We rent out wafer loaders to small device makers and training labs, and they need a double-ended fork: it comes down on two 100 mm wafers, lifts both, turns half round in 2 s and sets each down where the other was. We need about 150 a year. Renters are rough, so a finger has to survive an 18 N downward knock at the point where it holds the wafer. Stations drift too: a wafer may lean 3° sideways, seen from the shaft, and 0.5° along the arm. In transit it should be within 0.5° of level. Either end must hold its wafer while the other is empty.

The wafers are SEMI M1, 10 g, back face up, centred 85.6 mm from the shaft's axis. Touch only the outer 15 mm of that face, drain static to the shaft, and keep rubbing parts from over the wafer. The shaft points down: a 6.35 mm spigot 11.5 mm long, with a flat and an M4 hole in its end, under a 17 mm shoulder. Two 1.6 mm vacuum ports open in the shoulder, opposite each other on a 12 mm circle, switched separately, 0.4 bar below atmosphere. Seen from above, the flat faces 47° clockwise from one port. There's no wiring. A reflective sensor looks down about 19 mm from the axis and must tell the two ends apart. Keep the sweep inside 160 mm radius, the mass under 95 g, and the shoulder no more than 15 mm above a level wafer.

I'd like parts and assembly under €450, with whatever touches the wafer changed by hand on site. We have the usual instrument-maker's shop, with sheet work, printing, machining and bonding, and outside firms for moulding, casting, springs, heat treatment, grinding and coating.

## Design

## What the wafers and the renters ask for

A wafer weighs 0.1 N. A half turn in 2 s peaks at π rad/s, so the side force on it is 0.01 kg × 0.0856 m × π² = 0.008 N. Neither sizes any metal. The 18 N knock does, and the leaning stations decide the layout.

Coordinates are in mm from the shaft's axis, with z up from the level wafer's top face. The second end is the first turned 180°.

## Main choices

| Choice | Option | At the brief's limits | Verdict |
|---|---|---|---|
| Grip | Hooks under the rim | Must open past 50 mm radius, so they need a drive and rub beside the wafer | Loses |
| | Three vacuum cups | 6 N a wafer, no drive | Chosen |
| Sideways lean | Rigid fork, deep bellows | Cups span 63 mm across: 63 × tan 3° = 3.3 mm of stroke; one fold gives about 1 mm | Loses: the wafer hangs on soft columns |
| | Two-axis gimbal | Lengthways lean needs at worst 73 × tan 0.85° = 1.1 mm, which a deeper single fold can give | Loses: a second pivot for nothing |
| | One pivot, single-fold cups | ±4.1° about the pivot | Chosen |
| Arm shape | Closed ring | About 7 g more an end, near 99 g in all | Loses on mass |
| | Open C, ending at the last cup | About 85 g | Chosen |
| Arm material | Moulded carbon fibre | A mould, plus inserts for pin and cups, at 300 arms a year | Loses on the price aim |
| | Milled aluminium | No mould | Chosen |

## Three cups in the outer band

The cups sit 120° apart at radius 42. Their 8.5 mm lips cover radii 37.75 to 46.25, inside the permitted band and inside the wafer's flat at 47.3. Each lip seals about 50 mm²: 50 × 0.04 N/mm² = 2 N, or 6 N for three.

The arms run just outside the rim, at radii 52.5 to 58. Only the fingers cross it, and they are thinned to leave 3 mm above the wafer.

## Pivots beside the shaft

Each pivot line points at its wafer's centre but passes 10 mm to one side of the shaft. On the shaft's own centre line, the air room behind the pin, which starts at x = 2, would break into the 3.2 mm radius bore. Offset, the pin gets 14.3 mm from end to end of its bushes on a 45 mm hub. The bushes stop at x = 19 and the wafer starts at x = 35, so nothing rubs over it.

The offset has a price. It turns the pivot line asin(10 / 85.6) = 6.7° off the line from shaft to wafer, so a 3° sideways lean adds 3° × sin 6.7° = 0.35° to the 0.5° lengthways. With pivot play the cups then need 1.2 mm, and one fold gives about 1. They must be changed for cups with a deeper fold and more than 1.2 mm of stroke, which may stand up to 2 mm taller before the shoulder passes its 15 mm. The model that follows still has the 3 mm cup, and the fork can't be released until the deeper one is in it.

A stainless counterweight sits on a square of the pin, between the bushes. It does three jobs:

- **Balance.** The long arm puts an estimated 98 g mm on one side. Left alone, that would lean the cradle about 0.3° against its springs.
- **Centring.** Two springs press on its paddle, 17 mm from the pivot, and give about 3.4 N mm a degree. Bush friction is estimated at up to 0.7 N mm, so the cradle returns within 0.7 / 3.4 = 0.2°. A screw under the lower spring trims the level.
- **Stops.** A 2 mm dog point moves in a 5.4 mm hole, 24 mm from the pivot: 1.7 / 24 gives 4.1° each way.

## Air through a hinge

A hose across the pivot would add its own spring, so the air goes through the pin. From each port the vacuum passes a cross drilling, the room behind the pin, the hollow pin and two slanted drillings into the cradle. Channels and 1 mm grooves take it on to the cups. The two circuits never meet.

The inner bush is also the seal. With 0.01 mm a side around a 3 mm pin, over about 4 mm, it passes roughly 0.02 l/min when centred and 0.06 with the pin against one side. A rubber seal would drag on the pivot.

The grooves are milled open and closed with flat strips on elastic adhesive film. The film only seals; a rigid bond would have to carry the arm's twist in a knock. The cup studs' seats are therefore in the finger's own metal, and the strips only pass round the studs.

## Metal sized by the knock

The long finger's cup is 106 mm beyond the pin's square. If the square took the whole moment, it would see 18 × 106 / 4.66 mm³ = about 410 MPa. Soft stainless could bend, so the pin is hardened.

On the short finger the knock acts 42 mm from the pivot: 756 N mm, or 32 N at the stop screw.

The worst place in the cradle is the inner finger's root, at an estimated 380 MPa, still to be tested. That rules out 6061 at about 275 MPa yield and leaves 7075-T6 at about 500. Both corners there have a 2.5 mm radius. In steel each cradle would go from about 18 to 51 g, and the pair alone would exceed the mass limit.

## Materials and processes at 150 a year

| Piece | Count | Material | Process and what it asks |
|---|---|---|---|
| Hub | 1 | Aluminium 7075-T6 | Turned, milled, jig drilled; pivot seats bored in line |
| Cradle | 2 | Aluminium 7075-T6 | Milled from both sides of plate; all ducts open or straight |
| Long and short lid | 2 each | Aluminium 6061-T6, 0.8 mm | Laser cut flat |
| Long and short cover, index dot | 2 each | Dissipative ABS, 0.5 mm | Laser cut flat |
| Counterweight | 2 | Stainless 303 | Milled, square broached |
| Pivot pin | 2 | Stainless 420 | Turned, milled, hardened, ground |
| Flange bush | 2 | Acetal | Turned |
| Inner bush | 2 | Phosphor bronze | Turned |
| Cup stud | 6 | Stainless 303 | Turned |
| Centring spring | 4 | Stainless 304 | Coiled from 0.2 mm wire |

Hub, cradles and lids get a conductive chemical film. Cups of conductive silicone, O-rings and all screws are bought.

## On the loader's shaft

An M4 screw pulls the boss against the shoulder, metal to metal, which sets the cups' height and squeezes the two port O-rings by 21%. Two M3 screws on the flat only clock the hub. Two grey dots, unevenly spaced at radius 19.2, tell the sensor which end it sees.

The loader's drives have little to do. Each end with its wafer acts like about 30 g at 85 mm, so turning takes 2 × 0.03 × 0.085² × 3.1 rad/s² = 0.0013 N m. Lifting fork and wafers takes about 1 N.

## Assembly and service

1. Press the bushes into the hub and ream each pair in line. Fit the plugs, shaft screws and dots.
2. Press the studs into each cradle and bond the lids. Press in the pin, lock it, then bond the covers, so that the slanted drillings can be blown through first. Push on the cups.
3. Put the upper spring, counterweight and stop screw into the hub. Slide the cradle's pin through bushes and weight, and tighten the weight's screw. Add the lower spring and trim screw.
4. Fit the O-rings, draw the hub onto a shaft and trim each end level.

Cups pull off and push on by hand. A bent cradle comes out with its pin once the lower spring and the weight's screw are released.

## Check against the brief

| Target | Verdict |
|---|---|
| Sweep within 160 mm | Met: 141 mm |
| Shoulder at most 15 mm above a level wafer | Met: 13 mm |
| Under 95 g | Met by calculation: hub 23 + 2 × 31 = about 85 g, against a first estimate of 76 g |
| 3° sideways lean | Range met: 4.1° each way; to be tested that all three cups seat against 3 × 3.4 = 10 N mm from the springs |
| 0.5° lengthways lean | Missed when it adds to the 3° sideways: 1.1 mm plus about 0.1 from pivot play, of about 1 mm; needs the deeper cups. Alone, to be tested: 0.64 mm plus the same play |
| Within 0.5° of level in transit | To be tested: 0.2° expected |
| Outer 15 mm only | Met: outer 12.25 mm |
| Half turn in 2 s | Met: 6 N of grip against 0.008 N |
| One end empty | Met: separate circuits |
| 18 N knock | To be tested |
| Static | To be tested: cups, studs, cradle, pin, weight and springs to hub |
| No rubbing over the wafer | Met: 16 mm clear |
| Shaft, ports, sensor | Met in place and size: 6.35 mm bore, 12 mm long for the 11.5 mm spigot; ports on a 12 mm circle; flat's screws 47° clockwise from one port; dots at radius 19.2 mm; the dots' contrast is to be tested |
| Wafer contacts changed by hand | Met: the cups pull off; the O-rings, which don't touch the wafer, need keys and the fork off |
| €450 at 150 a year | Not costed: parts and assembly must be priced before release; stock-cut parts, one cradle shape for both ends and no moulds serve it |

Weak spots, of which I accept only the first:

- The long finger gives an estimated 0.8 mm a newton, so it feels soft in the hand.
- At full tilt the counterweight's tail hangs 1.4 mm below the level wafer plane, within 23 mm of the shaft, so the loader must leave that space free. The buyer has still to confirm that it does.
- The cup's size still has to be matched to a supplier's type.

design.py (build123d, millimetres) builds the pieces and their assembly, and ends with product, the parts list, where each made piece names the folder of its shop programs. Its other words: bodies: what moves as one, the first standing still; joins: how the copies of a body hold; joints: a tree, each at 0 in the pose drawn; lifted: off the floor for this move; stops: copies that meet at the end of a range; springs: their two ends; order: each copy with the way it comes from, and how far; show: about six seconds of the product at work; stands: false if it is held, hung or bolted down; mounted: what a wall, door or bench holds; hosted: borne by the machine named in part_of; part_of: the larger machine; yearly: how many are made in a year; spec: the ratings, loads, sizes and flows of such a product; tools: tool points with their payload; tolerances: datums, sizes and fits that matter, by piece.

FILE: design.py
"""Double-ended wafer swap fork: two self-levelling vacuum cradles on a hub for a loader's lift-and-turn shaft."""
from math import asin, atan2, cos, degrees, radians, sin, sqrt, tan

from build123d import *


# ---- Cradle. Sizes are those of the right one, from the shaft's axis; the cups stand on z = 0.
WAFER_X, PIVOT_Y, PIVOT_Z = 85, 10, 5  # the pivot line runs through the wafer's centre
CUP_R = 42  # the lips stay inside the wafer's flat (47.3 from its centre), which the loader's aligner turns to the cradle's mouth
TIPS = LONG_TIP, INNER_TIP, SHORT_TIP = 30, 150, 270  # the fingers' angles about the wafer's centre
ARM_OUT, ARM_IN = 58, 52.5
LONG_TANGENT, SHORT_TANGENT = 125, 240  # where the arcs run out straight to the root bar
ARM_BOTTOM, ARM_TOP = 2, 6
FINGER_W, FINGER_BOTTOM = 8, 3
FINGER_SWEEP = 8  # degrees past the inner finger to which the room inside the arms is thinned
ROOT_X, ROOT_SHORT_X, ROOT_LONG_X = 33, 18, 21  # the root bar's faces: to the wafer, and to the hub on each side
HEEL_Y, HEEL_X = -20.5, 29  # the short arm's corner, and where it joins the tangent
KNUCKLE_X, KNUCKLE_W, KNUCKLE_TOP, KNUCKLE_R = 19.5, 10, 9.5, 1
KNUCKLE_FACE, KNUCKLE_STEP = (16.5, 4.5), 2.5  # the y between which its face stands, and the slants to the root bar's faces
RAMP_L, RAMP_H = 22, 1  # hollow ramps that rise to the knuckle from both sides
NOTCH_W, NOTCH_X, NOTCH_R = 17, 26.5, 4
INSIDE_R, OUTSIDE_R, LONG_TIP_R = 1.5, 1, 2.5
ROOT_R = 2.5  # on both sides of the inner finger, where the long arm's moment turns the corner
RELIEF_FROM, RELIEF_TO, RELIEF_DEPTH = 58, 80, 1  # under the long arm

# ---- Air ways in the cradle. Each arm's groove is closed by a flat aluminium lid, which lies in a rebate between two rims that guard it.
# It is bonded cold, under a clamp, on 0.13 elastic acrylic transfer adhesive, which only seals and lets the arm twist. The covers on the root bar
# are bonded on the same film. Both films are cut away over the ducts, and the vacuum draws lids and covers onto their seats.
COVER_W, COVER_R, SEAT_RUN_OUT = 4, 1, 2
SHEET = 0.5  # covers and dots
LONG_COVER_L, SHORT_COVER_L = 20, 18
SHORT_SEAT_OPEN = 14  # beyond this the inner finger's root closes the short cover's seat
COVER_GAP = 0.15  # for the adhesive
CHANNEL_X, CHANNEL_W, CHANNEL_END = 31, 1.5, 2  # the channels' place and width, and their ends from the covers' ends
CHANNEL_FLOOR, WELL_D, WELL_FLOOR, DROP_FLOOR = 4.6, 1.7, 3.1, 4.3
GROOVE_W, GROOVE_ROOF, FINGER_GROOVE_ROOF = 1, 4.8, 5.2  # in the fingers the groove rises to the rooms over the studs
GROOVE_SHIFT = 0.5  # the grooves start so far off the channels' ends, which keeps metal round the root's corners
REBATE_W, PAD_W, PAD_L, REBATE_R = 3.4, 6, 3, 1.5  # the rebates widen to pads round the studs
LID_T, LID_GAP = 0.8, 0.15  # the lids' sheet, flush with fingers and relief, and their play a side
SLANT_D, SLANT_OFFSET, SLANT_END_Z = 1.5, 0.9, 4  # drilled through the mouth of the pin's bore

# ---- Hub
HUB_D, HUB_BOTTOM, HUB_TOP = 45, 0.5, 9.5
BOSS_D, BOSS_TOP, BOSS_FILLET = 17, 13, 0.4
SHAFT_D = 6.35  # H7, for a 1/4 inch shaft with a flat, a shoulder and an M4 hole in its end
SIDE_X, LOBE_Y, LOBE_R, CHEEK_X = 9, 6, 1, 17.5  # the notch's two walls and their corner, and the lobe's flat
EDGE = 0.3  # edge breaks and lead-ins
# One vacuum port for each cradle, with an O-ring in its mouth. The draw screw pulls the boss against the shaft's shoulder,
# metal to metal: that sets the cups' height and squeezes the rings 21%. The two set screws only clock the hub.
PORT_R, PORT_ANGLE, PORT_SEAT_D = 6, -30, 2.95
PORT_D, PORT_SEAT_DEPTH, PORT_FLOOR = 1.6, 0.55, 5.5
DRAW_SEAT_D, DRAW_SEAT_DEPTH = 9, 0.5
GALLERY_Z, GALLERY_ANGLE, GALLERY_L, PLUG_DEPTH = 7, -77.5, 26, 4.2  # from the rim past the pin's end to the port
PLUG_SUNK = 0.4  # the gallery's screw, set in thread sealant
SHAFT_SCREW_ANGLE, SHAFT_SCREW_Z, SHAFT_SCREW_CLEAR = 283, (2.9, 7.1), 3.2
SHAFT_THREAD_R = 10  # the threads begin this far from the axis
DOT_D, DOT_R, DOT_ANGLES = 5, 19.2, (62, 268)  # unevenly spaced, so that the two ends can be told apart
POCKET_X, POCKET_Y, POCKET_ROOF, POCKET_R = 15.5, 15.3, 8.5, 2.2  # for the counterweight's eye, which stays clear of it
CHEEK_SEAT_D, INNER_SEAT_D, INNER_SEAT_X = 6.2, 5, 4.7  # H7
REAM_STOCK, REAM_SHORT = 0.2, 0.5  # the inner seat stays as drilled for so far before its shoulder
BUSH_PILOT_D, BUSH_PILOT_L = 4.7, 0.6  # leads the inner bush in, and stops on that shoulder
ROOM_D, ROOM_X = 3.6, 2  # behind the pin's end

# ---- Pivot. Nothing rubs on it but its bushes, which are reamed in line once they are pressed in, and get a film of PFPE grease.
BORE_D, NOSE_D, PIN_PLAY = 4, 3, 0.02  # H7 in knuckle and flange bush, and in the inner bush; the journals are ground under
METAL_PRESS, ACETAL_PRESS = 0.02, 0.06  # the pin is pressed into the knuckle dry, H7/s6, which is airtight; a fixture clocks its square within 0.2 degrees
BRONZE_PRESS = 0.03  # the inner bush, H7/s7
END_PLAY = 0.05  # set with a feeler before the counterweight's screw is tightened
PIN_LEAD, PIN_LEAD_ANGLE = 0.4, 20  # on both ends
PIN_TO, PIN_BORE, PIN_CROSS_D = 27.4, 1.5, 1.5
COLLAR_D = 5.5
SQUARE, SQUARE_PLAY, SQUARE_D = 3.2, 0.04, 3.9  # the broached square that carries the stops' torque, and the pin over its corners
SQUARE_FROM, SQUARE_TO = 9.3, 15.5
FLAT_H, FLAT_L = 1.5, 2.5  # the notch that the knuckle screw locks: its height above the axis, and its length
KNUCKLE_SCREW_X = 25.2
FLANGE_D, FLANGE_T = 9, 1.5
WEIGHT_X, WEIGHT_W, WEIGHT_TAIL, WEIGHT_TOP = 9.4, 5.8, -17, 8
WEIGHT_BOTTOM, WEIGHT_HEEL, WEIGHT_HEEL_R, WEIGHT_TAIL_R = 0.5, 4.5, 2, 0.5
HOLLOW_FROM, HOLLOW_TO, HOLLOW_W, HOLLOW_DEPTH = 4, 16, 4, 6.5  # the bar is hollowed near the pivot, so far that it balances the cradle
# The stops: the dog point of a screw in the counterweight's tail moves in a hole in the hub's side, and meets its wall before a spring is solid.
LEVEL = 4.1  # degrees each way
STOP_ARM, STOP_HOLE_D, STOP_HOLE_DEPTH = 24, 5.4, 1.6  # the screw is run in to the hole's floor and backed off one turn

# ---- Centring. Two springs in a bore of the hub press on a paddle of the counterweight from above and below, and the trim screw
# under them sets the cradle level. They give 3.4 N mm a degree against 0.4 to 0.7 of friction, and they earth the cradle.
SPRING_X, SPRING_ARM, SPRING_ROOF = 6.2, 17, 8.9
SPRING_SLOT, SLOT_ROOF = 2, 7.8  # for the paddle's neck
SPRING_D, SPRING_WIRE, SPRING_COILS, SPRING_FREE, SPRING_L = 2.6, 0.2, 3, 4.2, 2.75
PADDLE_D, PADDLE_T, PADDLE_NECK, PADDLE_R = 2.8, 0.8, 1.2, 0.8
TRIM_DEPTH = 3.3  # of the trim screw's thread in the hub

# ---- Cups and their studs. The cups are bought, and push on by hand; one fold of bellows gives over 1 mm before it closes.
# Each stud is pressed into a reamed seat in its finger, up to a shoulder. The cradle carries and earths it, and the lid only passes round it.
CUP_D, CUP_COLLAR_D = 8.5, 5.2
CUP_LIP, CUP_WALL, CUP_STRETCH, CUP_BEND = 0.25, 0.5, 0.3, 0.15
CUP_WAIST, CUP_CREST, CUP_SLOPE = (3, 1.05), (3.4, 1.9), 22  # the centres of the fold's two bends (radius, height), and the slope of lip and roof
STUD_SEAT_D, STUD_SEAT_L, STUD_ROOM_D, STUD_EDGE = 5, 0.8, 4.5, 0.1  # H7, with an air room behind its shoulder
STUD_PRESS, STUD_BORE = 0.03, 1
STUD_NECK_D, STUD_NECK_L, STUD_HEAD_D, STUD_HEAD_L, STUD_LEAD = 2.6, 0.7, 3.2, 0.5, 0.35

# ---- Standard parts: ISO 4026 set screws (thread, pitch, length, key, socket depth), all set in thread locker, and the O-ring
M25 = (2.5, 0.45, 3, 1.3, 1.2)
M3 = (3, 0.5, 6, 1.5, 2)
DOG_D, DOG_L = 2, 1.5  # the stop screw is an M3 of that size with a dog point, ISO 4028
TRIM = (4, 0.7, 2.5, 2, 1.5)  # the lower centring spring stands on its flat point
M4 = (4, 0.7, 8, 2, 2)  # the draw screw, with an extra-low head
DRAW_HEAD_D, DRAW_HEAD_H = 8, 0.9
ORING_BORE, ORING_CORD = 1.6, 0.7

# ---- Worked out
ARM_MID = (ARM_OUT + ARM_IN) / 2
SEAT_X, SEAT_Z = ROOT_X - COVER_W, ARM_TOP - SHEET
LID_TOP = FINGER_BOTTOM + LID_T
COVERS = ((-1, LONG_COVER_L), (1, SHORT_COVER_L))  # side of the pivot, and length
WELL_OFFSET = NOTCH_W / 2 + CHANNEL_END
PIN_FROM = INNER_SEAT_X
PIN_NOSE_D, PIN_D, PIN_STUB_D = NOSE_D - PIN_PLAY, BORE_D - PIN_PLAY, BORE_D + METAL_PRESS
PIN_TAPER = PIN_LEAD * tan(radians(PIN_LEAD_ANGLE))
PIN_CROSS_X = KNUCKLE_X + (CHANNEL_X - KNUCKLE_X) * (SLANT_OFFSET + BORE_D / 2) / (SLANT_OFFSET + WELL_OFFSET)
PIN_SQUARE = SQUARE - SQUARE_PLAY
COLLAR_X = CHEEK_X + FLANGE_T + END_PLAY
WEIGHT_MID = WEIGHT_X + WEIGHT_W / 2
FLANGE_BUSH_L = CHEEK_X - WEIGHT_X - WEIGHT_W - END_PLAY
INNER_BUSH_L = SIDE_X - INNER_SEAT_X
TRIM_D, TRIM_PITCH, TRIM_L = TRIM[:3]
SPRING_Y, SPRING_BORE = PIVOT_Y - SPRING_ARM, TRIM_D - TRIM_PITCH
STOP_Y, STOP_THREAD_L = PIVOT_Y - STOP_ARM, M3[2] - DOG_L
PADDLE_TOP = SPRING_ROOF - SPRING_L
TRIM_TOP = PADDLE_TOP - PADDLE_T - SPRING_L
STUD_L = STUD_SEAT_L + LID_T + STUD_NECK_L + STUD_HEAD_L
STUD_FOOT_D, STUD_SHOULDER = STUD_SEAT_D + STUD_PRESS, LID_TOP + STUD_SEAT_L
GALLERY_MOUTH = Vector(0, HUB_D / 2, GALLERY_Z)
GALLERY_WAY = Vector(cos(radians(GALLERY_ANGLE)), sin(radians(GALLERY_ANGLE)), 0)
SHAFT_SCREW_WAY = Vector(cos(radians(SHAFT_SCREW_ANGLE)), sin(radians(SHAFT_SCREW_ANGLE)), 0)
ON_BASE = (Align.CENTER, Align.CENTER, Align.MIN)
HALF_TURN = (Rot(0, 0, 0), Rot(0, 0, 180))


def polar(r, angle):
    return (r * cos(radians(angle)), r * sin(radians(angle)))


def spot(r, angle, across=0):
    """A point r from the wafer's centre along a ray, and so far to the ray's left."""
    (x, y), (u, v) = polar(r, angle), polar(across, angle + 90)
    return (WAFER_X + x + u, PIVOT_Y + y + v)


def on_line(r, angle, x):
    """The point at x on the straight line that passes r from the wafer's centre, square to that ray."""
    return (x, PIVOT_Y + (r - (x - WAFER_X) * cos(radians(angle))) / sin(radians(angle)))


def on_arc(r, angle, across):
    """Where a finger's side meets the arc of radius r."""
    return spot(sqrt(r ** 2 - across ** 2), angle, across)


def on_tangent(r, across):
    """Where a line along the inner finger meets the long arm's straight part."""
    turn = radians(INNER_TIP - LONG_TANGENT)
    return spot(r / cos(turn) + across * tan(turn), INNER_TIP, across)


def corners(sketch, points):
    return [sketch.vertices().sort_by_distance((*point, 0))[0] for point in points]


def slant(side):
    """Start and end of the drilling from the pin's bore to the channel on that side."""
    return Vector(KNUCKLE_X, PIVOT_Y - side * SLANT_OFFSET, PIVOT_Z), Vector(CHANNEL_X, PIVOT_Y + side * WELL_OFFSET, SLANT_END_Z)


def channel_ends(side, length):
    return (CHANNEL_X, PIVOT_Y + side * WELL_OFFSET), (CHANNEL_X, PIVOT_Y + side * (NOTCH_W / 2 + length - CHANNEL_END))


def cradle_outline(fingers=True):
    """The cradle in plan: root bar, two arms and three fingers. Without the fingers it is the thicker frame."""
    w = FINGER_W / 2
    heel, long_corner = (ROOT_SHORT_X, HEEL_Y), on_line(ARM_OUT, LONG_TANGENT, ROOT_LONG_X)
    short_tip, long_tip = on_arc(ARM_OUT, SHORT_TIP, w), on_arc(ARM_OUT, LONG_TIP, -w)
    short_crook, long_crook = on_arc(ARM_IN, SHORT_TIP, -w), on_arc(ARM_IN, LONG_TIP, w)
    short_root, notch = on_line(ARM_IN, SHORT_TANGENT, ROOT_X), (NOTCH_X, PIVOT_Y)
    finger_root, finger_crook = on_line(w, INNER_TIP + 90, ROOT_X), on_tangent(ARM_IN, -w)
    face = [(KNUCKLE_X, y) for y in KNUCKLE_FACE]
    with BuildSketch() as plan:
        with BuildLine():
            Polyline(spot(ARM_OUT, LONG_TANGENT), long_corner, (ROOT_LONG_X, face[0][1] + KNUCKLE_STEP), *face,
                     (ROOT_SHORT_X, face[1][1] - KNUCKLE_STEP), heel, on_line(ARM_OUT, SHORT_TANGENT, HEEL_X), spot(ARM_OUT, SHORT_TANGENT))
            RadiusArc(spot(ARM_OUT, SHORT_TANGENT), short_tip, -ARM_OUT)
            Line(short_tip, spot(CUP_R, SHORT_TIP, w))
            Line(spot(CUP_R, SHORT_TIP, -w), short_crook)
            RadiusArc(short_crook, spot(ARM_IN, SHORT_TANGENT), ARM_IN)
            Polyline(spot(ARM_IN, SHORT_TANGENT), short_root, (ROOT_X, PIVOT_Y - NOTCH_W / 2), notch,
                     (ROOT_X, PIVOT_Y + NOTCH_W / 2), finger_root, spot(CUP_R, INNER_TIP, w))
            Polyline(spot(CUP_R, INNER_TIP, -w), finger_crook, spot(ARM_IN, LONG_TANGENT))
            RadiusArc(spot(ARM_IN, LONG_TANGENT), long_crook, ARM_IN)
            Line(long_crook, spot(CUP_R, LONG_TIP, w))
            Line(spot(CUP_R, LONG_TIP, -w), long_tip)
            RadiusArc(long_tip, spot(ARM_OUT, LONG_TANGENT), -ARM_OUT)
            for angle in TIPS:
                ThreePointArc(spot(CUP_R, angle, w), spot(CUP_R - w, angle), spot(CUP_R, angle, -w))
        make_face()
        fillet(corners(plan, [notch]), NOTCH_R)
        fillet(corners(plan, [heel, long_corner, short_tip]), OUTSIDE_R)
        fillet(corners(plan, [long_tip]), LONG_TIP_R)
        fillet(corners(plan, [short_root]), INSIDE_R)
        fillet(corners(plan, [finger_root, finger_crook]), ROOT_R)
        if fingers:
            fillet(corners(plan, [short_crook, long_crook]), INSIDE_R)
        else:
            add(finger_steps(), mode=Mode.SUBTRACT)
    return plan.sketch


def finger_steps():
    """The room inside the arms, where the fingers are thinned to clear the wafer's rim."""
    first, last = spot(ARM_IN, SHORT_TANGENT), spot(ARM_IN, INNER_TIP + FINGER_SWEEP)
    with BuildSketch() as room:
        with BuildLine():
            ThreePointArc(first, spot(ARM_IN, 0), last)
            Line(last, first)
        make_face()
    return room.sketch


def ramp_profile():
    """The knuckle and its two ramps, seen along the pivot: y to the right, z up."""
    feet = [(PIVOT_Y + side * RAMP_L, ARM_TOP) for side in (-1, 1)]
    heads = [(PIVOT_Y + side * KNUCKLE_W / 2, ARM_TOP + RAMP_H) for side in (-1, 1)]
    tops = [(y, KNUCKLE_TOP) for y, _ in heads]
    with BuildSketch() as profile:
        with BuildLine():
            Polyline(heads[0], *tops, heads[1])
            for foot, head, way in zip(feet, heads, (1, -1)):
                TangentArc(foot, head, tangent=(way, 0))
            Polyline(feet[0], *[(y, PIVOT_Z) for y, _ in feet], feet[1])
        make_face()
        fillet(corners(profile, heads + tops), KNUCKLE_R)
    return profile.sketch


def groove_line(long):
    """The middle line of an arm's groove, as runs (start, end, radius or 0), and the angles of the cups that it feeds."""
    side, length = COVERS[1] if long else COVERS[0]
    x, y = channel_ends(side, length)[1]
    start = (x - GROOVE_SHIFT, y + side * GROOVE_SHIFT)
    if long:
        fork = on_tangent(ARM_MID, 0)
        tangent, tip = spot(ARM_MID, LONG_TANGENT), spot(ARM_MID, LONG_TIP)
        return [(start, fork, 0), (fork, tangent, 0), (tangent, tip, ARM_MID), (tip, spot(CUP_R, LONG_TIP), 0), (fork, spot(CUP_R, INNER_TIP), 0)], (LONG_TIP, INNER_TIP)
    bend = on_line(ARM_MID, SHORT_TANGENT, start[0])
    tangent, tip = spot(ARM_MID, SHORT_TANGENT), spot(ARM_MID, SHORT_TIP)
    return [(start, bend, 0), (bend, tangent, 0), (tangent, tip, -ARM_MID), (tip, spot(CUP_R, SHORT_TIP), 0)], (SHORT_TIP,)


def groove_outline(long, width):
    """A band along an arm's groove."""
    with BuildSketch() as band:
        for start, end, radius in groove_line(long)[0]:
            with BuildLine(mode=Mode.PRIVATE) as run:
                RadiusArc(start, end, radius) if radius else Line(start, end)
            SlotArc(run.wire(), width)
    return band.sketch


def finger_slots(angles, width):
    """A round-ended patch in each of those fingers, from its cup outward."""
    with BuildSketch() as slots:
        for angle in angles:
            SlotCenterPoint(spot(CUP_R + PAD_L / 2, angle), spot(CUP_R, angle), width)
    return slots.sketch


def rebate_outline(long, inset=0):
    """An arm's rebate, with a pad in each finger and rounded corners; its lid is inset by the gap."""
    with BuildSketch() as rebate:
        add(groove_outline(long, REBATE_W + 2 * REBATE_R))
        add(finger_slots(groove_line(long)[1], PAD_W + 2 * REBATE_R))
        offset(amount=-REBATE_R - inset)
    return rebate.sketch


def relief_outline():
    with BuildSketch() as relief:
        Polygon(spot(0, 0), spot(ARM_OUT + 5, RELIEF_FROM), spot(ARM_OUT + 5, RELIEF_TO), align=None)
    return relief.sketch


def cover_place(side, length):
    return (ROOT_X - COVER_W / 2, PIVOT_Y + side * (NOTCH_W + length) / 2)


def seat_open(side, length):
    """How far from the notch a cover's seat is open to the root bar's edge."""
    return SHORT_SEAT_OPEN if side > 0 else length


def seat_outline(side, length):
    with BuildSketch() as seat:
        for width, run in ((COVER_W, length), (COVER_W + SEAT_RUN_OUT, seat_open(side, length))):
            with Locations((SEAT_X, cover_place(side, run)[1])):
                RectangleRounded(width, run, COVER_R, align=(Align.MIN, Align.CENTER))
    return seat.sketch


def make_cradle():
    plan, frame, profile = cradle_outline(), cradle_outline(fingers=False), ramp_profile()
    grooves = [(rebate_outline(long), groove_outline(long, GROOVE_W)) for long in (True, False)]
    relief, finger_grooves = relief_outline(), finger_slots(TIPS, GROOVE_W)
    seats = [seat_outline(*cover) for cover in COVERS]
    with BuildPart() as cradle:
        # knuckle and ramps, trimmed to the plan
        extrude(Plane.YZ.offset(ROOT_SHORT_X - 1) * profile, SEAT_X - ROOT_SHORT_X + 1, dir=(1, 0, 0))
        extrude(plan, KNUCKLE_TOP + 1, dir=(0, 0, 1), mode=Mode.INTERSECT)
        # frame and fingers
        extrude(Pos(0, 0, FINGER_BOTTOM) * plan, ARM_TOP - FINGER_BOTTOM, dir=(0, 0, 1))
        extrude(Pos(0, 0, ARM_BOTTOM) * frame, FINGER_BOTTOM - ARM_BOTTOM, dir=(0, 0, 1))
        # relief under the long arm
        extrude(relief, ARM_BOTTOM + RELIEF_DEPTH, dir=(0, 0, 1), mode=Mode.SUBTRACT)
        # rebates for the lids, and the grooves above them
        for rebate, groove in grooves:
            extrude(rebate, LID_TOP, dir=(0, 0, 1), mode=Mode.SUBTRACT)
            extrude(groove, GROOVE_ROOF, dir=(0, 0, 1), mode=Mode.SUBTRACT)
        extrude(finger_grooves, FINGER_GROOVE_ROOF, dir=(0, 0, 1), mode=Mode.SUBTRACT)
        # the studs' seats and air rooms
        with Locations(*[Plane((*spot(CUP_R, angle), LID_TOP), z_dir=(0, 0, -1)) for angle in TIPS]):
            CounterBoreHole(STUD_ROOM_D / 2, STUD_SEAT_D / 2, STUD_SEAT_L, FINGER_GROOVE_ROOF - LID_TOP)
        for (side, length), seat in zip(COVERS, seats):
            (well, far), middle = channel_ends(side, length), cover_place(side, length)[1]
            # the cover's seat
            extrude(Pos(0, 0, SEAT_Z) * seat, SHEET, dir=(0, 0, 1), mode=Mode.SUBTRACT)
            # its channel, a well at the inner end, a drop to the arm's groove at the outer, and the slanted drilling from the pin's bore
            with BuildSketch(Plane.XY.offset(CHANNEL_FLOOR)):
                SlotCenterPoint((CHANNEL_X, middle), far, CHANNEL_W)
            extrude(amount=ARM_TOP - CHANNEL_FLOOR, mode=Mode.SUBTRACT)
            with Locations((*well, WELL_FLOOR), (*far, DROP_FLOOR)):
                Cylinder(WELL_D / 2, ARM_TOP, align=ON_BASE, mode=Mode.SUBTRACT)
            start, end = slant(side)
            with Locations(Plane(start, z_dir=end - start)):
                Cylinder(SLANT_D / 2, (end - start).length, align=ON_BASE, mode=Mode.SUBTRACT)
        # the pin's bore, H7, and the thread for the knuckle screw
        with Locations(Plane((KNUCKLE_X, PIVOT_Y, PIVOT_Z), z_dir=(-1, 0, 0))):
            CounterSinkHole(BORE_D / 2, BORE_D / 2 + EDGE, ROOT_X - KNUCKLE_X, 90)
        with Locations((KNUCKLE_SCREW_X, PIVOT_Y, PIVOT_Z)):
            Cylinder(M25[0] / 2, KNUCKLE_TOP - PIVOT_Z, align=ON_BASE, mode=Mode.SUBTRACT)
    return cradle.part


def make_lid(long):
    # A flat strip on z = 0 that closes an arm's groove from below, with a hole for each stud
    plan = rebate_outline(long, LID_GAP)
    with BuildPart() as lid:
        extrude(plan, LID_T, dir=(0, 0, 1))
        with Locations(*[(*spot(CUP_R, angle), LID_T) for angle in groove_line(long)[1]]):
            Hole(STUD_HEAD_D / 2 + LID_GAP)
    return lid.part


def make_long_lid():
    return make_lid(True)


def make_short_lid():
    return make_lid(False)


def make_cover(length):
    with BuildPart() as cover:
        with BuildSketch():
            RectangleRounded(COVER_W - 2 * COVER_GAP, length - 2 * COVER_GAP, COVER_R - COVER_GAP)
        extrude(amount=SHEET)
    return cover.part


def make_long_cover():
    return make_cover(LONG_COVER_L)


def make_short_cover():
    return make_cover(SHORT_COVER_L)


def make_index_dot():
    with BuildPart() as dot:
        Cylinder(DOT_D / 2 - COVER_GAP, SHEET, align=ON_BASE)
    return dot.part


def make_hub():
    r = HUB_D / 2
    with BuildPart() as hub:
        # turned blank: flange, boss, shaft bore and the seat for the draw screw's head
        bore, seat = SHAFT_D / 2, HUB_BOTTOM + DRAW_SEAT_DEPTH
        with BuildSketch(Plane.XZ) as section:
            Polygon((bore, seat), (DRAW_SEAT_D / 2, seat), (DRAW_SEAT_D / 2, HUB_BOTTOM), (r, HUB_BOTTOM), (r, HUB_TOP),
                    (BOSS_D / 2, HUB_TOP), (BOSS_D / 2, BOSS_TOP), (bore, BOSS_TOP), align=None)
            chamfer(corners(section, [(r, HUB_BOTTOM), (r, HUB_TOP), (BOSS_D / 2, BOSS_TOP), (bore, BOSS_TOP)]), EDGE)
            fillet(corners(section, [(BOSS_D / 2, HUB_TOP)]), BOSS_FILLET)
        revolve(axis=Axis.Z)
        # two notches and two flats leave the S
        with BuildSketch() as cuts:
            Polygon((SIDE_X, -r), (r + 1, -r), (r + 1, r), (CHEEK_X, r), (CHEEK_X, LOBE_Y), (SIDE_X, LOBE_Y), align=None)
            fillet(corners(cuts, [(SIDE_X, LOBE_Y)]), LOBE_R)
            add(cuts.sketch_local, rotation=180)
        extrude(amount=BOSS_TOP, mode=Mode.SUBTRACT)
        # pockets for the counterweights' eyes
        with BuildSketch() as pockets:
            Polygon((SIDE_X, 0), (POCKET_X, 0), (POCKET_X, POCKET_Y), (SIDE_X, POCKET_Y), align=None)
            fillet(corners(pockets, [(SIDE_X, POCKET_Y), (POCKET_X, POCKET_Y)]), POCKET_R)
            add(pockets.sketch_local, rotation=180)
        extrude(amount=POCKET_ROOF, mode=Mode.SUBTRACT)
        for turn in HALF_TURN:
            # bush seats, each with its lead-in, and the room behind the pin, all in line
            with Locations(turn * Plane((CHEEK_X, PIVOT_Y, PIVOT_Z), z_dir=(1, 0, 0)).location):
                CounterSinkHole(CHEEK_SEAT_D / 2, CHEEK_SEAT_D / 2 + EDGE, CHEEK_X - POCKET_X, 90)
            with Locations(turn * Plane((SIDE_X, PIVOT_Y, PIVOT_Z), z_dir=(1, 0, 0)).location):
                CounterSinkHole(INNER_SEAT_D / 2, INNER_SEAT_D / 2 + EDGE, INNER_BUSH_L - REAM_SHORT, 90)
                Hole((INNER_SEAT_D - REAM_STOCK) / 2, INNER_BUSH_L)
                Hole(ROOM_D / 2, SIDE_X - ROOM_X)
            # bore for the centring springs, its thread, and the slot for the paddle's neck
            with Locations(turn * Pos(SPRING_X, SPRING_Y)):
                Cylinder(SPRING_BORE / 2, SPRING_ROOF, align=ON_BASE, mode=Mode.SUBTRACT)
                Cylinder(TRIM_D / 2, HUB_BOTTOM + TRIM_DEPTH, align=ON_BASE, mode=Mode.SUBTRACT)
                Box(SIDE_X - SPRING_X, SPRING_SLOT, SLOT_ROOF, align=(Align.MIN, Align.CENTER, Align.MIN), mode=Mode.SUBTRACT)
            # hole for the stop screw's point, behind the counterweight's tail
            with Locations(turn * Plane((SIDE_X, STOP_Y, PIVOT_Z), z_dir=(1, 0, 0)).location):
                Hole(STOP_HOLE_D / 2, STOP_HOLE_DEPTH)
            # vacuum port with its O-ring's seat, and the gallery that joins it to the room
            with Locations(turn * Pos(*polar(PORT_R, PORT_ANGLE), BOSS_TOP)):
                CounterBoreHole(PORT_D / 2, PORT_SEAT_D / 2, PORT_SEAT_DEPTH, BOSS_TOP - PORT_FLOOR)
            with Locations(turn * Plane(GALLERY_MOUTH, z_dir=-GALLERY_WAY).location):
                Hole((M25[0] - M25[1]) / 2, GALLERY_L)
                Hole(M25[0] / 2, PLUG_DEPTH)
        # two M3 threads to the shaft's flat, opened out to the rim
        with Locations(*[Plane(SHAFT_SCREW_WAY * r + (0, 0, z), z_dir=SHAFT_SCREW_WAY) for z in SHAFT_SCREW_Z]):
            Hole(M3[0] / 2, r)
            Hole(SHAFT_SCREW_CLEAR / 2, r - SHAFT_THREAD_R)
        # recesses for the index dots
        with Locations(*[(*polar(DOT_R, angle), HUB_TOP) for angle in DOT_ANGLES]):
            Hole(DOT_D / 2, SHEET)
    return hub.part


def weight_outline(paddle=False):
    """The counterweight in plan, about the middle of its bore."""
    side, spring = -WEIGHT_W / 2, SPRING_X - WEIGHT_MID
    with BuildSketch() as plan:
        with Locations((0, WEIGHT_HEEL)):
            Rectangle(WEIGHT_W, WEIGHT_HEEL + PIVOT_Y - WEIGHT_TAIL, align=(Align.CENTER, Align.MAX))
        fillet(plan.vertices().group_by(Axis.Y)[-1], WEIGHT_HEEL_R)
        fillet(plan.vertices().group_by(Axis.Y)[0], WEIGHT_TAIL_R)
        if paddle:
            with Locations((spring, -SPRING_ARM)):
                Circle(PADDLE_D / 2)
                Rectangle(-spring, PADDLE_NECK, align=(Align.MIN, Align.CENTER))
            eye = spring + sqrt(PADDLE_D ** 2 - PADDLE_NECK ** 2) / 2
            fillet(corners(plan, [(x, way * PADDLE_NECK / 2 - SPRING_ARM) for x in (side, eye) for way in (1, -1)]), PADDLE_R)
    return plan.sketch


def make_counterweight():
    plan, with_paddle = weight_outline(), weight_outline(paddle=True)
    with BuildPart() as weight:
        extrude(Pos(0, 0, WEIGHT_BOTTOM - PIVOT_Z) * plan, WEIGHT_TOP - WEIGHT_BOTTOM)
        chamfer(weight.edges().group_by(Axis.Z)[-1], EDGE)
        # the paddle between the centring springs, and the hollow in the underside
        extrude(Pos(0, 0, PADDLE_TOP - PIVOT_Z) * with_paddle, -PADDLE_T)
        with BuildSketch(Plane.XY.offset(WEIGHT_BOTTOM - PIVOT_Z)):
            with Locations((0, -(HOLLOW_FROM + HOLLOW_TO) / 2)):
                SlotOverall(HOLLOW_TO - HOLLOW_FROM, HOLLOW_W, rotation=90)
        extrude(amount=HOLLOW_DEPTH, mode=Mode.SUBTRACT)
        # the square for the pin, its lead-in, and the thread for the screw that keeps the pin in
        Box(WEIGHT_W, SQUARE, SQUARE, mode=Mode.SUBTRACT)
        with Locations(Plane.YZ.offset(WEIGHT_W / 2)):
            CounterSinkHole(SQUARE / 2 - EDGE, SQUARE / 2 + EDGE, WEIGHT_W, 90)
        with Locations(Plane((0, 0, 0), z_dir=(0, 0, -1))):
            Cylinder(M25[0] / 2, PIVOT_Z - WEIGHT_BOTTOM, align=ON_BASE, mode=Mode.SUBTRACT)
        # the thread for the stop screw, through the tail
        with Locations(Plane((WEIGHT_W / 2, -STOP_ARM, 0), z_dir=(1, 0, 0))):
            CounterSinkHole(M3[0] / 2, M3[0] / 2 + EDGE, WEIGHT_W, 90)
    return weight.part


def make_pivot_pin():
    # Along x, which counts from the shaft's axis: nose, square, journal, collar and stub. Air passes between the cross hole and the nose
    nose, square, journal, stub = PIN_NOSE_D / 2, SQUARE_D / 2, PIN_D / 2, PIN_STUB_D / 2
    with BuildPart() as pin:
        with BuildSketch() as section:
            Polygon((PIN_FROM, 0), (PIN_TO, 0), (PIN_TO, stub - PIN_TAPER), (PIN_TO - PIN_LEAD, stub), (KNUCKLE_X, stub), (KNUCKLE_X, COLLAR_D / 2),
                    (COLLAR_X, COLLAR_D / 2), (COLLAR_X, journal), (SQUARE_TO, journal), (SQUARE_TO, square), (SQUARE_FROM, square), (SQUARE_FROM, nose),
                    (PIN_FROM + PIN_LEAD, nose), (PIN_FROM, nose - PIN_TAPER), align=None)
            chamfer(corners(section, [(SQUARE_FROM, square)]), EDGE)
        revolve(axis=Axis.X)
        with BuildSketch(Plane.YZ.offset(SQUARE_FROM)):
            Circle(COLLAR_D / 2)
            Rectangle(PIN_SQUARE, PIN_SQUARE, mode=Mode.SUBTRACT)
        extrude(amount=SQUARE_TO - SQUARE_FROM, mode=Mode.SUBTRACT)
        with Locations(Plane((PIN_FROM, 0, 0), z_dir=(-1, 0, 0))):
            Hole(PIN_BORE / 2, PIN_CROSS_X - PIN_FROM - EDGE)
        with Locations(Plane((PIN_CROSS_X, 0, 0), z_dir=(0, 1, 0))):
            Hole(PIN_CROSS_D / 2)
        # the notch for the knuckle screw is closed at both ends, so the stub seals all round on each side of it
        with Locations((KNUCKLE_SCREW_X, 0, FLAT_H)):
            Box(FLAT_L, BORE_D, stub, align=ON_BASE, mode=Mode.SUBTRACT)
    return pin.part


def make_flange_bush():
    """Along z, with the flange's seating face on z = 0. Besides its press, it is caught between the cheek and the pin's collar."""
    r, seat = BORE_D / 2, (CHEEK_SEAT_D + ACETAL_PRESS) / 2
    with BuildPart() as bush:
        with BuildSketch(Plane.XZ) as section:
            Polygon((r, -FLANGE_BUSH_L), (seat, -FLANGE_BUSH_L), (seat, 0), (FLANGE_D / 2, 0), (FLANGE_D / 2, FLANGE_T), (r, FLANGE_T), align=None)
            chamfer(corners(section, [(seat, -FLANGE_BUSH_L), (r, FLANGE_T)]), EDGE)
        revolve(axis=Axis.Z)
    return bush.part


def make_inner_bush():
    # Along z, from its inner end. Besides its press, it is caught between its shoulder and the counterweight
    r, pilot, seat = NOSE_D / 2, BUSH_PILOT_D / 2, (INNER_SEAT_D + BRONZE_PRESS) / 2
    with BuildPart() as bush:
        with BuildSketch(Plane.XZ) as section:
            Polygon((r, 0), (pilot, 0), (pilot, BUSH_PILOT_L), (seat, BUSH_PILOT_L + EDGE), (seat, INNER_BUSH_L), (r, INNER_BUSH_L), align=None)
            chamfer(corners(section, [(r, INNER_BUSH_L)]), EDGE)
        revolve(axis=Axis.Z)
    return bush.part


def make_cup_stud():
    # Along -z, from the mouth of its seat at z = 0: foot, shank through the lid, neck and head
    neck, head = -LID_T - STUD_NECK_L, STUD_SEAT_L - STUD_L
    with BuildPart() as stud:
        with BuildSketch(Plane.XZ) as section:
            Polygon((STUD_BORE / 2, head), (STUD_HEAD_D / 2, head), (STUD_HEAD_D / 2, neck), (STUD_NECK_D / 2, neck), (STUD_NECK_D / 2, -LID_T), (STUD_HEAD_D / 2, -LID_T),
                    (STUD_HEAD_D / 2, 0), (STUD_FOOT_D / 2, 0), (STUD_FOOT_D / 2, STUD_SEAT_L), (STUD_BORE / 2, STUD_SEAT_L), align=None)
            chamfer(corners(section, [(STUD_HEAD_D / 2, head)]), STUD_LEAD)
            chamfer(corners(section, [(STUD_FOOT_D / 2, STUD_SEAT_L)]), STUD_EDGE)
        revolve(axis=Axis.Z)
    return stud.part


def make_suction_cup():
    """Its lip stands on z = 0, and its collar is stretched over the stud's neck."""
    r, collar, grip, socket = CUP_D / 2, CUP_COLLAR_D / 2, (STUD_NECK_D - CUP_STRETCH) / 2, FINGER_BOTTOM - STUD_NECK_L
    step, outside = Vector(CUP_CREST) - Vector(CUP_WAIST), CUP_BEND + CUP_WALL
    lean = degrees(atan2(step.Y, step.X) - asin((CUP_BEND + outside) / step.length))
    sweep = 180 - lean - CUP_SLOPE
    with BuildPart() as cup:
        with BuildSketch(Plane.XZ) as section:
            with BuildLine():
                waist_in, waist_out = [CenterArc(CUP_WAIST, radius, lean + 90, sweep) for radius in (outside, CUP_BEND)]
                crest_in, crest_out = [CenterArc(CUP_CREST, radius, lean - 90, sweep) for radius in (CUP_BEND, outside)]
                Line(waist_in @ 0, crest_in @ 0)
                Line(waist_out @ 0, crest_out @ 0)
                Polyline(waist_in @ 1, (r - CUP_LIP, 0), (r, 0), (r, CUP_LIP), waist_out @ 1)
                Polyline(crest_out @ 1, (collar, FINGER_BOTTOM), (grip, FINGER_BOTTOM), (grip, socket), (collar, socket), crest_in @ 1)
            make_face()
            chamfer(corners(section, [(grip, FINGER_BOTTOM)]), EDGE)
        revolve(axis=Axis.Z)
    return cup.part


def make_centring_spring():
    with BuildPart() as spring:
        Cylinder(SPRING_D / 2, SPRING_L, align=ON_BASE)
        Hole(SPRING_D / 2 - SPRING_WIRE)
    return spring.part


def make_draw_screw():
    d, _, length, key, socket = M4
    with BuildPart() as screw:
        Cylinder(d / 2, length, align=(Align.CENTER, Align.CENTER, Align.MAX))
        Cylinder(DRAW_HEAD_D / 2, DRAW_HEAD_H, align=ON_BASE)
        ends = screw.edges().filter_by(GeomType.CIRCLE).sort_by(Axis.Z)
        chamfer([ends[0], ends[-1]], EDGE)
        with BuildSketch(Plane.XY.offset(DRAW_HEAD_H)):
            RegularPolygon(key / 2, 6, major_radius=False)
        extrude(amount=-socket, mode=Mode.SUBTRACT)
    return screw.part


def make_o_ring():
    with BuildPart() as ring:
        Torus((ORING_BORE + ORING_CORD) / 2, ORING_CORD / 2)
    return ring.part


def make_set_screw(size):
    d, _, length, key, socket = size
    with BuildPart() as screw:
        Cylinder(d / 2, length, align=(Align.CENTER, Align.CENTER, Align.MAX))
        chamfer(screw.edges().sort_by(Axis.Z)[0], EDGE)
        with BuildSketch():
            RegularPolygon(key / 2, 6, major_radius=False)
        extrude(amount=-socket, mode=Mode.SUBTRACT)
    return screw.part


def make_stop_screw():
    d, _, length, key, socket = M3
    with BuildPart() as screw:
        Cylinder(d / 2, STOP_THREAD_L, align=(Align.CENTER, Align.CENTER, Align.MAX))
        chamfer(screw.edges().sort_by(Axis.Z)[0], EDGE)
        Cylinder(DOG_D / 2, length, align=(Align.CENTER, Align.CENTER, Align.MAX))
        with BuildSketch():
            RegularPolygon(key / 2, 6, major_radius=False)
        extrude(amount=-socket, mode=Mode.SUBTRACT)
    return screw.part


def facing(point, way):
    """The place of a round piece whose z axis points that way."""
    return Plane(point, z_dir=way).location

if __name__ == "__main__":
    hub, cradle, weight, pin = make_hub(), make_cradle(), make_counterweight(), make_pivot_pin()
    long_lid, short_lid, long_cover, short_cover = make_long_lid(), make_short_lid(), make_long_cover(), make_short_cover()
    flange_bush, inner_bush, stud, dot = make_flange_bush(), make_inner_bush(), make_cup_stud(), make_index_dot()
    cup, o_ring, small_screw, shaft_screw = make_suction_cup(), make_o_ring(), make_set_screw(M25), make_set_screw(M3)
    spring, trim_screw, stop_screw, draw_screw = make_centring_spring(), make_set_screw(TRIM), make_stop_screw(), make_draw_screw()
    cups = [turn * Pos(*spot(CUP_R, angle)) for turn in HALF_TURN for angle in TIPS]
    on_pivot = lambda x: facing((x, PIVOT_Y, PIVOT_Z), (1, 0, 0))
    assembly = Compound(children=[
        Location((0, 0, 0)) * hub,  # Hub-1
        *[turn * Pos(*polar(PORT_R, PORT_ANGLE), BOSS_TOP - PORT_SEAT_DEPTH + ORING_CORD / 2) * o_ring for turn in HALF_TURN],  # O-ring
        facing((0, 0, HUB_BOTTOM + DRAW_SEAT_DEPTH), (0, 0, -1)) * draw_screw,  # Draw screw-1
        *[turn * on_pivot(INNER_SEAT_X) * inner_bush for turn in HALF_TURN],  # Inner bush
        *[turn * on_pivot(CHEEK_X) * flange_bush for turn in HALF_TURN],  # Flange bush
        *[turn * facing(GALLERY_MOUTH + GALLERY_WAY * PLUG_SUNK, -GALLERY_WAY) * small_screw for turn in HALF_TURN],  # Plug screw
        *[facing(SHAFT_SCREW_WAY * (SHAFT_D / 2 + M3[2]) + (0, 0, z), SHAFT_SCREW_WAY) * shaft_screw for z in SHAFT_SCREW_Z],  # Shaft screw
        *[Pos(*polar(DOT_R, angle), HUB_TOP - SHEET) * dot for angle in DOT_ANGLES],  # Index dot
        *[turn * cradle for turn in HALF_TURN],  # Cradle
        *[turn * Pos(0, 0, FINGER_BOTTOM) * long_lid for turn in HALF_TURN],  # Long lid
        *[turn * Pos(0, 0, FINGER_BOTTOM) * short_lid for turn in HALF_TURN],  # Short lid
        *[turn * Pos(*cover_place(*COVERS[0]), SEAT_Z) * long_cover for turn in HALF_TURN],  # Long cover
        *[turn * Pos(*cover_place(*COVERS[1]), SEAT_Z) * short_cover for turn in HALF_TURN],  # Short cover
        *[place * Pos(0, 0, LID_TOP) * stud for place in cups],  # Cup stud
        *[place * cup for place in cups],  # Suction cup
        *[turn * Pos(0, PIVOT_Y, PIVOT_Z) * pin for turn in HALF_TURN],  # Pivot pin
        *[turn * Pos(KNUCKLE_SCREW_X, PIVOT_Y, PIVOT_Z + FLAT_H + M25[2]) * small_screw for turn in HALF_TURN],  # Knuckle screw
        *[turn * Pos(WEIGHT_MID, PIVOT_Y, PIVOT_Z) * weight for turn in HALF_TURN],  # Counterweight
        *[turn * facing((WEIGHT_MID, PIVOT_Y, PIVOT_Z - PIN_SQUARE / 2 - M25[2]), (0, 0, -1)) * small_screw for turn in HALF_TURN],  # Weight screw
        *[turn * facing((WEIGHT_X + STOP_THREAD_L, STOP_Y, PIVOT_Z), (1, 0, 0)) * stop_screw for turn in HALF_TURN],  # Stop screw
        *[turn * Pos(SPRING_X, SPRING_Y, z) * spring for turn in HALF_TURN for z in (PADDLE_TOP, TRIM_TOP)],  # Centring spring
        *[turn * facing((SPRING_X, SPRING_Y, TRIM_TOP - TRIM_L), (0, 0, -1)) * trim_screw for turn in HALF_TURN],  # Trim screw
    ])

ENDS = ((1, "right", 1), (2, "left", -1))  # copy number, name and side of each cradle
YELLOW_FILM, GREY = "#b3ad80 chromated aluminium", "#484c55 plastic"


def cup_numbers(n):
    return range(3 * n - 2, 3 * n + 1)


def cradle_steps(n, side):
    up, down, out = [0, 0, 1], [0, 0, -1], [side, 0, 0]
    return [
        # The lids are clamped down before pin and plastic go on. The covers follow the pin, so that the slanted drillings can still be blown through.
        {"group": f"cradle {n}", "steps": [
            {"put": [f"Cradle-{n}"]},
            {"put": [f"Cup stud-{k}" for k in cup_numbers(n)], "from": down, "travel": 10},
            {"put": [f"Long lid-{n}", f"Short lid-{n}"], "from": down, "travel": 10},
            {"put": [f"Pivot pin-{n}"], "from": [-side, 0, 0], "travel": 15},
            {"put": [f"Knuckle screw-{n}"], "from": up, "travel": 10},
            {"put": [f"Long cover-{n}", f"Short cover-{n}"], "from": up, "travel": 10},
            {"put": [f"Suction cup-{k}" for k in cup_numbers(n)], "from": down, "travel": 10}]},
        {"put": [f"Centring spring-{2 * n - 1}"], "from": down, "travel": 15},
        {"put": [f"Counterweight-{n}"], "from": down, "travel": 15},
        {"put": [f"Stop screw-{n}"], "from": out, "travel": 10},
        {"put": [f"@cradle {n}"], "from": out, "travel": 25},
        {"put": [f"Weight screw-{n}"], "from": down, "travel": 10},
        {"put": [f"Centring spring-{2 * n}"], "from": down, "travel": 10},
        {"put": [f"Trim screw-{n}"], "from": down, "travel": 10}]


product = {
    "name": "Double-ended wafer swap fork, 100 mm",
    "yearly": 150,
    "part_of": "wafer loader",
    "pieces": {
        "Hub": {"folder": "hub", "material": "aluminium 7075-T6", "finish": YELLOW_FILM},
        "Cradle": {"folder": "cradle", "material": "aluminium 7075-T6", "finish": YELLOW_FILM},
        "Long lid": {"folder": "long_lid", "material": "aluminium 6061-T6", "finish": YELLOW_FILM},
        "Short lid": {"folder": "short_lid", "material": "aluminium 6061-T6", "finish": YELLOW_FILM},
        "Long cover": {"folder": "long_cover", "material": "ABS", "finish": GREY},  # all the ABS is a static-dissipative grade
        "Short cover": {"folder": "short_cover", "material": "ABS", "finish": GREY},
        "Index dot": {"folder": "index_dot", "material": "ABS", "finish": GREY},
        "Counterweight": {"folder": "counterweight", "material": "stainless steel 303", "finish": "#bfc2b2 stainless steel"},
        "Pivot pin": {"folder": "pivot_pin", "material": "stainless steel 420", "finish": "stainless steel"},
        "Cup stud": {"folder": "cup_stud", "material": "stainless steel 303", "finish": "stainless steel"},
        "Flange bush": {"folder": "flange_bush", "material": "acetal (POM)", "finish": "black plastic"},
        "Inner bush": {"folder": "inner_bush", "material": "phosphor bronze", "finish": "phosphor bronze"},
        # Static drains from the cups through studs, cradle, pin, counterweight and springs (and the bronze bush) to the hub and the shaft.
        "Suction cup": {"bought": "push-on bellows vacuum cup 8.5 x 3, conductive silicone, 50 Shore A", "material": "silicone", "finish": "black rubber"},
        "Centring spring": {"folder": "centring_spring", "material": "stainless steel 304", "finish": "stainless steel"},
        "Trim screw": {"bought": "ISO4026 M4x2.5", "finish": "stainless steel"},
        "O-ring": {"bought": f"ORING {ORING_BORE}x{ORING_CORD}", "material": "rubber NBR"},
        "Draw screw": {"bought": "extra-low head socket screw M4x8", "material": "alloy steel 42CrMo4", "finish": "blackened steel", "hosted": True,
                       "threads": [{"male": True, "d": M4[0], "pitch": M4[1], "from": [0, 0, 0], "to": [0, 0, -M4[2]]}]},
        "Plug screw": {"bought": "ISO4026 M2.5x3", "finish": "blackened steel"},
        "Knuckle screw": {"bought": "ISO4026 M2.5x3", "finish": "stainless steel"},
        "Weight screw": {"bought": "ISO4026 M2.5x3", "finish": "stainless steel"},
        "Stop screw": {"bought": "dog-point set screw ISO 4028 M3x6, thread lock", "material": "stainless steel 304", "finish": "stainless steel",
                       "threads": [{"male": True, "d": M3[0], "pitch": M3[1], "from": [0, 0, 0], "to": [0, 0, -STOP_THREAD_L]}]},
        "Shaft screw": {"bought": "ISO4026 M3x6", "finish": "blackened steel"},
    },
    "bodies": {
        "hub": ["Hub-1", "Draw screw-1", *[f"Centring spring-{k}" for k in range(1, 5)],
                *[f"{piece}-{n}" for piece in ("O-ring", "Inner bush", "Flange bush", "Plug screw", "Shaft screw", "Trim screw", "Index dot") for n in (1, 2)]],
        **{f"{name} cradle": [*[f"{piece}-{n}" for piece in ("Cradle", "Long lid", "Short lid", "Long cover", "Short cover", "Pivot pin", "Knuckle screw", "Counterweight", "Weight screw", "Stop screw")],
                              *[f"{piece}-{k}" for piece in ("Cup stud", "Suction cup") for k in cup_numbers(n)]] for n, name, _ in ENDS},
    },
    "joins": [
        *[[f"{piece}-{n}", "Hub-1", "press"] for piece in ("Inner bush", "Flange bush", "O-ring") for n in (1, 2)],
        *[[f"Pivot pin-{n}", f"Cradle-{n}", "press"] for n in (1, 2)],
        *[[f"Index dot-{n}", "Hub-1", "glue"] for n in (1, 2)],
        *[[f"{piece}-{n}", f"Cradle-{n}", "glue"] for piece in ("Long lid", "Short lid", "Long cover", "Short cover") for n in (1, 2)],
        *[[f"Cup stud-{k}", f"Cradle-{n}", "press"] for n in (1, 2) for k in cup_numbers(n)],
        *[[f"{lid} lid-{n}", f"Cup stud-{k}", "glue"] for n in (1, 2) for k, lid in zip(cup_numbers(n), ("Long", "Long", "Short"))],  # the lid's film seals on the stud's foot
        *[[f"Suction cup-{k}", f"Cup stud-{k}", "snap"] for n in (1, 2) for k in cup_numbers(n)],
    ],
    # Each cradle is balanced about the line through its wafer's centre, and rocks about it to suit the station; its springs bring
    # it back to level. The cups' bellows take up what is out of level along that line.
    "joints": [{"name": f"{name} level", "type": "hinge", "on": "hub", "moves": f"{name} cradle", "at": [side * CHEEK_X, side * PIVOT_Y, PIVOT_Z], "axis": [side, 0, 0],
                "range": [-LEVEL, LEVEL], "lifted": True} for n, name, side in ENDS],
    "springs": [{"copy": f"Centring spring-{k}", "from": ["hub", [side * SPRING_X, side * SPRING_Y, seat]], "to": [f"{name} cradle", [side * SPRING_X, side * SPRING_Y, face]]}
                for n, name, side in ENDS for k, seat, face in ((2 * n - 1, SPRING_ROOF, PADDLE_TOP), (2 * n, TRIM_TOP, PADDLE_TOP - PADDLE_T))],
    "stops": [{"joint": f"{name} level", "at": at, "between": [f"Stop screw-{n}", "Hub-1"]} for n, name, _ in ENDS for at in (-LEVEL, LEVEL)],
    # The bronze bush and the studs' feet are turned closely, so that every one is tight in its H7 seat.
    "tolerances": {"Inner bush": {"features": [{"at": [(INNER_SEAT_D + BRONZE_PRESS) / 2, 0, INNER_BUSH_L / 2], "size": "h7"}]},
                   "Cup stud": {"features": [{"at": [STUD_FOOT_D / 2, 0, STUD_SEAT_L / 2], "size": "h7"}]}},
    "tools": [{"on": f"Cradle-{n}", "at": [side * WAFER_X, side * PIVOT_Y, 0], "payload_kg": 0.01} for n, _, side in ENDS],
    "order": [
        {"put": ["Hub-1"]},
        *[{"put": [f"{piece}-{n}"], "from": [side, 0, 0], "travel": 20} for n, _, side in ENDS for piece in ("Inner bush", "Flange bush")],
        *[{"put": [f"Plug screw-{n}"], "from": list(GALLERY_WAY * -side), "travel": 10} for n, _, side in ENDS],
        {"put": ["Shaft screw-1", "Shaft screw-2"], "from": list(SHAFT_SCREW_WAY), "travel": 25},
        {"put": ["Index dot-1", "Index dot-2"], "from": [0, 0, 1], "travel": 10},
        *[step for n, _, side in ENDS for step in cradle_steps(n, side)],
        {"put": ["O-ring-1", "O-ring-2"], "from": [0, 0, 1], "travel": 10},
        {"put": ["Draw screw-1"], "from": [0, 0, -1], "travel": 15},
    ],
    # The loader's shaft carries the hub, lifts it 10 and turns it half round for each swap. Those two axes, with their bearings,
    # drives, valves and sensors, are the loader's; the fork's own axes are the two pivots.
    "stands": False,
    "mounted": ["Hub-1"],
    "show": [
        {"move": {"right level": LEVEL}, "seconds": 0.8},
        {"move": {"left level": -LEVEL}, "seconds": 0.8},
        {"move": {"right level": 0, "left level": 0}, "seconds": 1},
        {"move": {"right level": -LEVEL, "left level": LEVEL}, "seconds": 1.2},
        {"move": {"right level": LEVEL, "left level": -LEVEL}, "seconds": 1.2},
        {"move": {"right level": 0, "left level": 0}, "seconds": 1},
    ],
    "spec": {
        "grams": 76,
        "size": [270, None, None],
        # A wafer weighs only 0.1 N; what sizes the arms and pins is a knock on a finger while the fork is handled.
        "loads": [{"on": "Cradle-1", "newtons": 18, "way": [0, 0, -1], "at": [*spot(CUP_R, angle), ARM_TOP]} for angle in (LONG_TIP, SHORT_TIP)],
        # One circuit for each cradle. It carries no pressure but vacuum, 0.4 bar under atmosphere
        "flows": [{"of": "air", "bar": 0.4, "bore": 0.5, "in": [side * c for c in spot(CUP_R, angle)] + [CUP_LIP],
                   "out": [side * c for c in polar(PORT_R, PORT_ANGLE)] + [BOSS_TOP - 1]} for _, _, side in ENDS for angle in TIPS],
    },
}
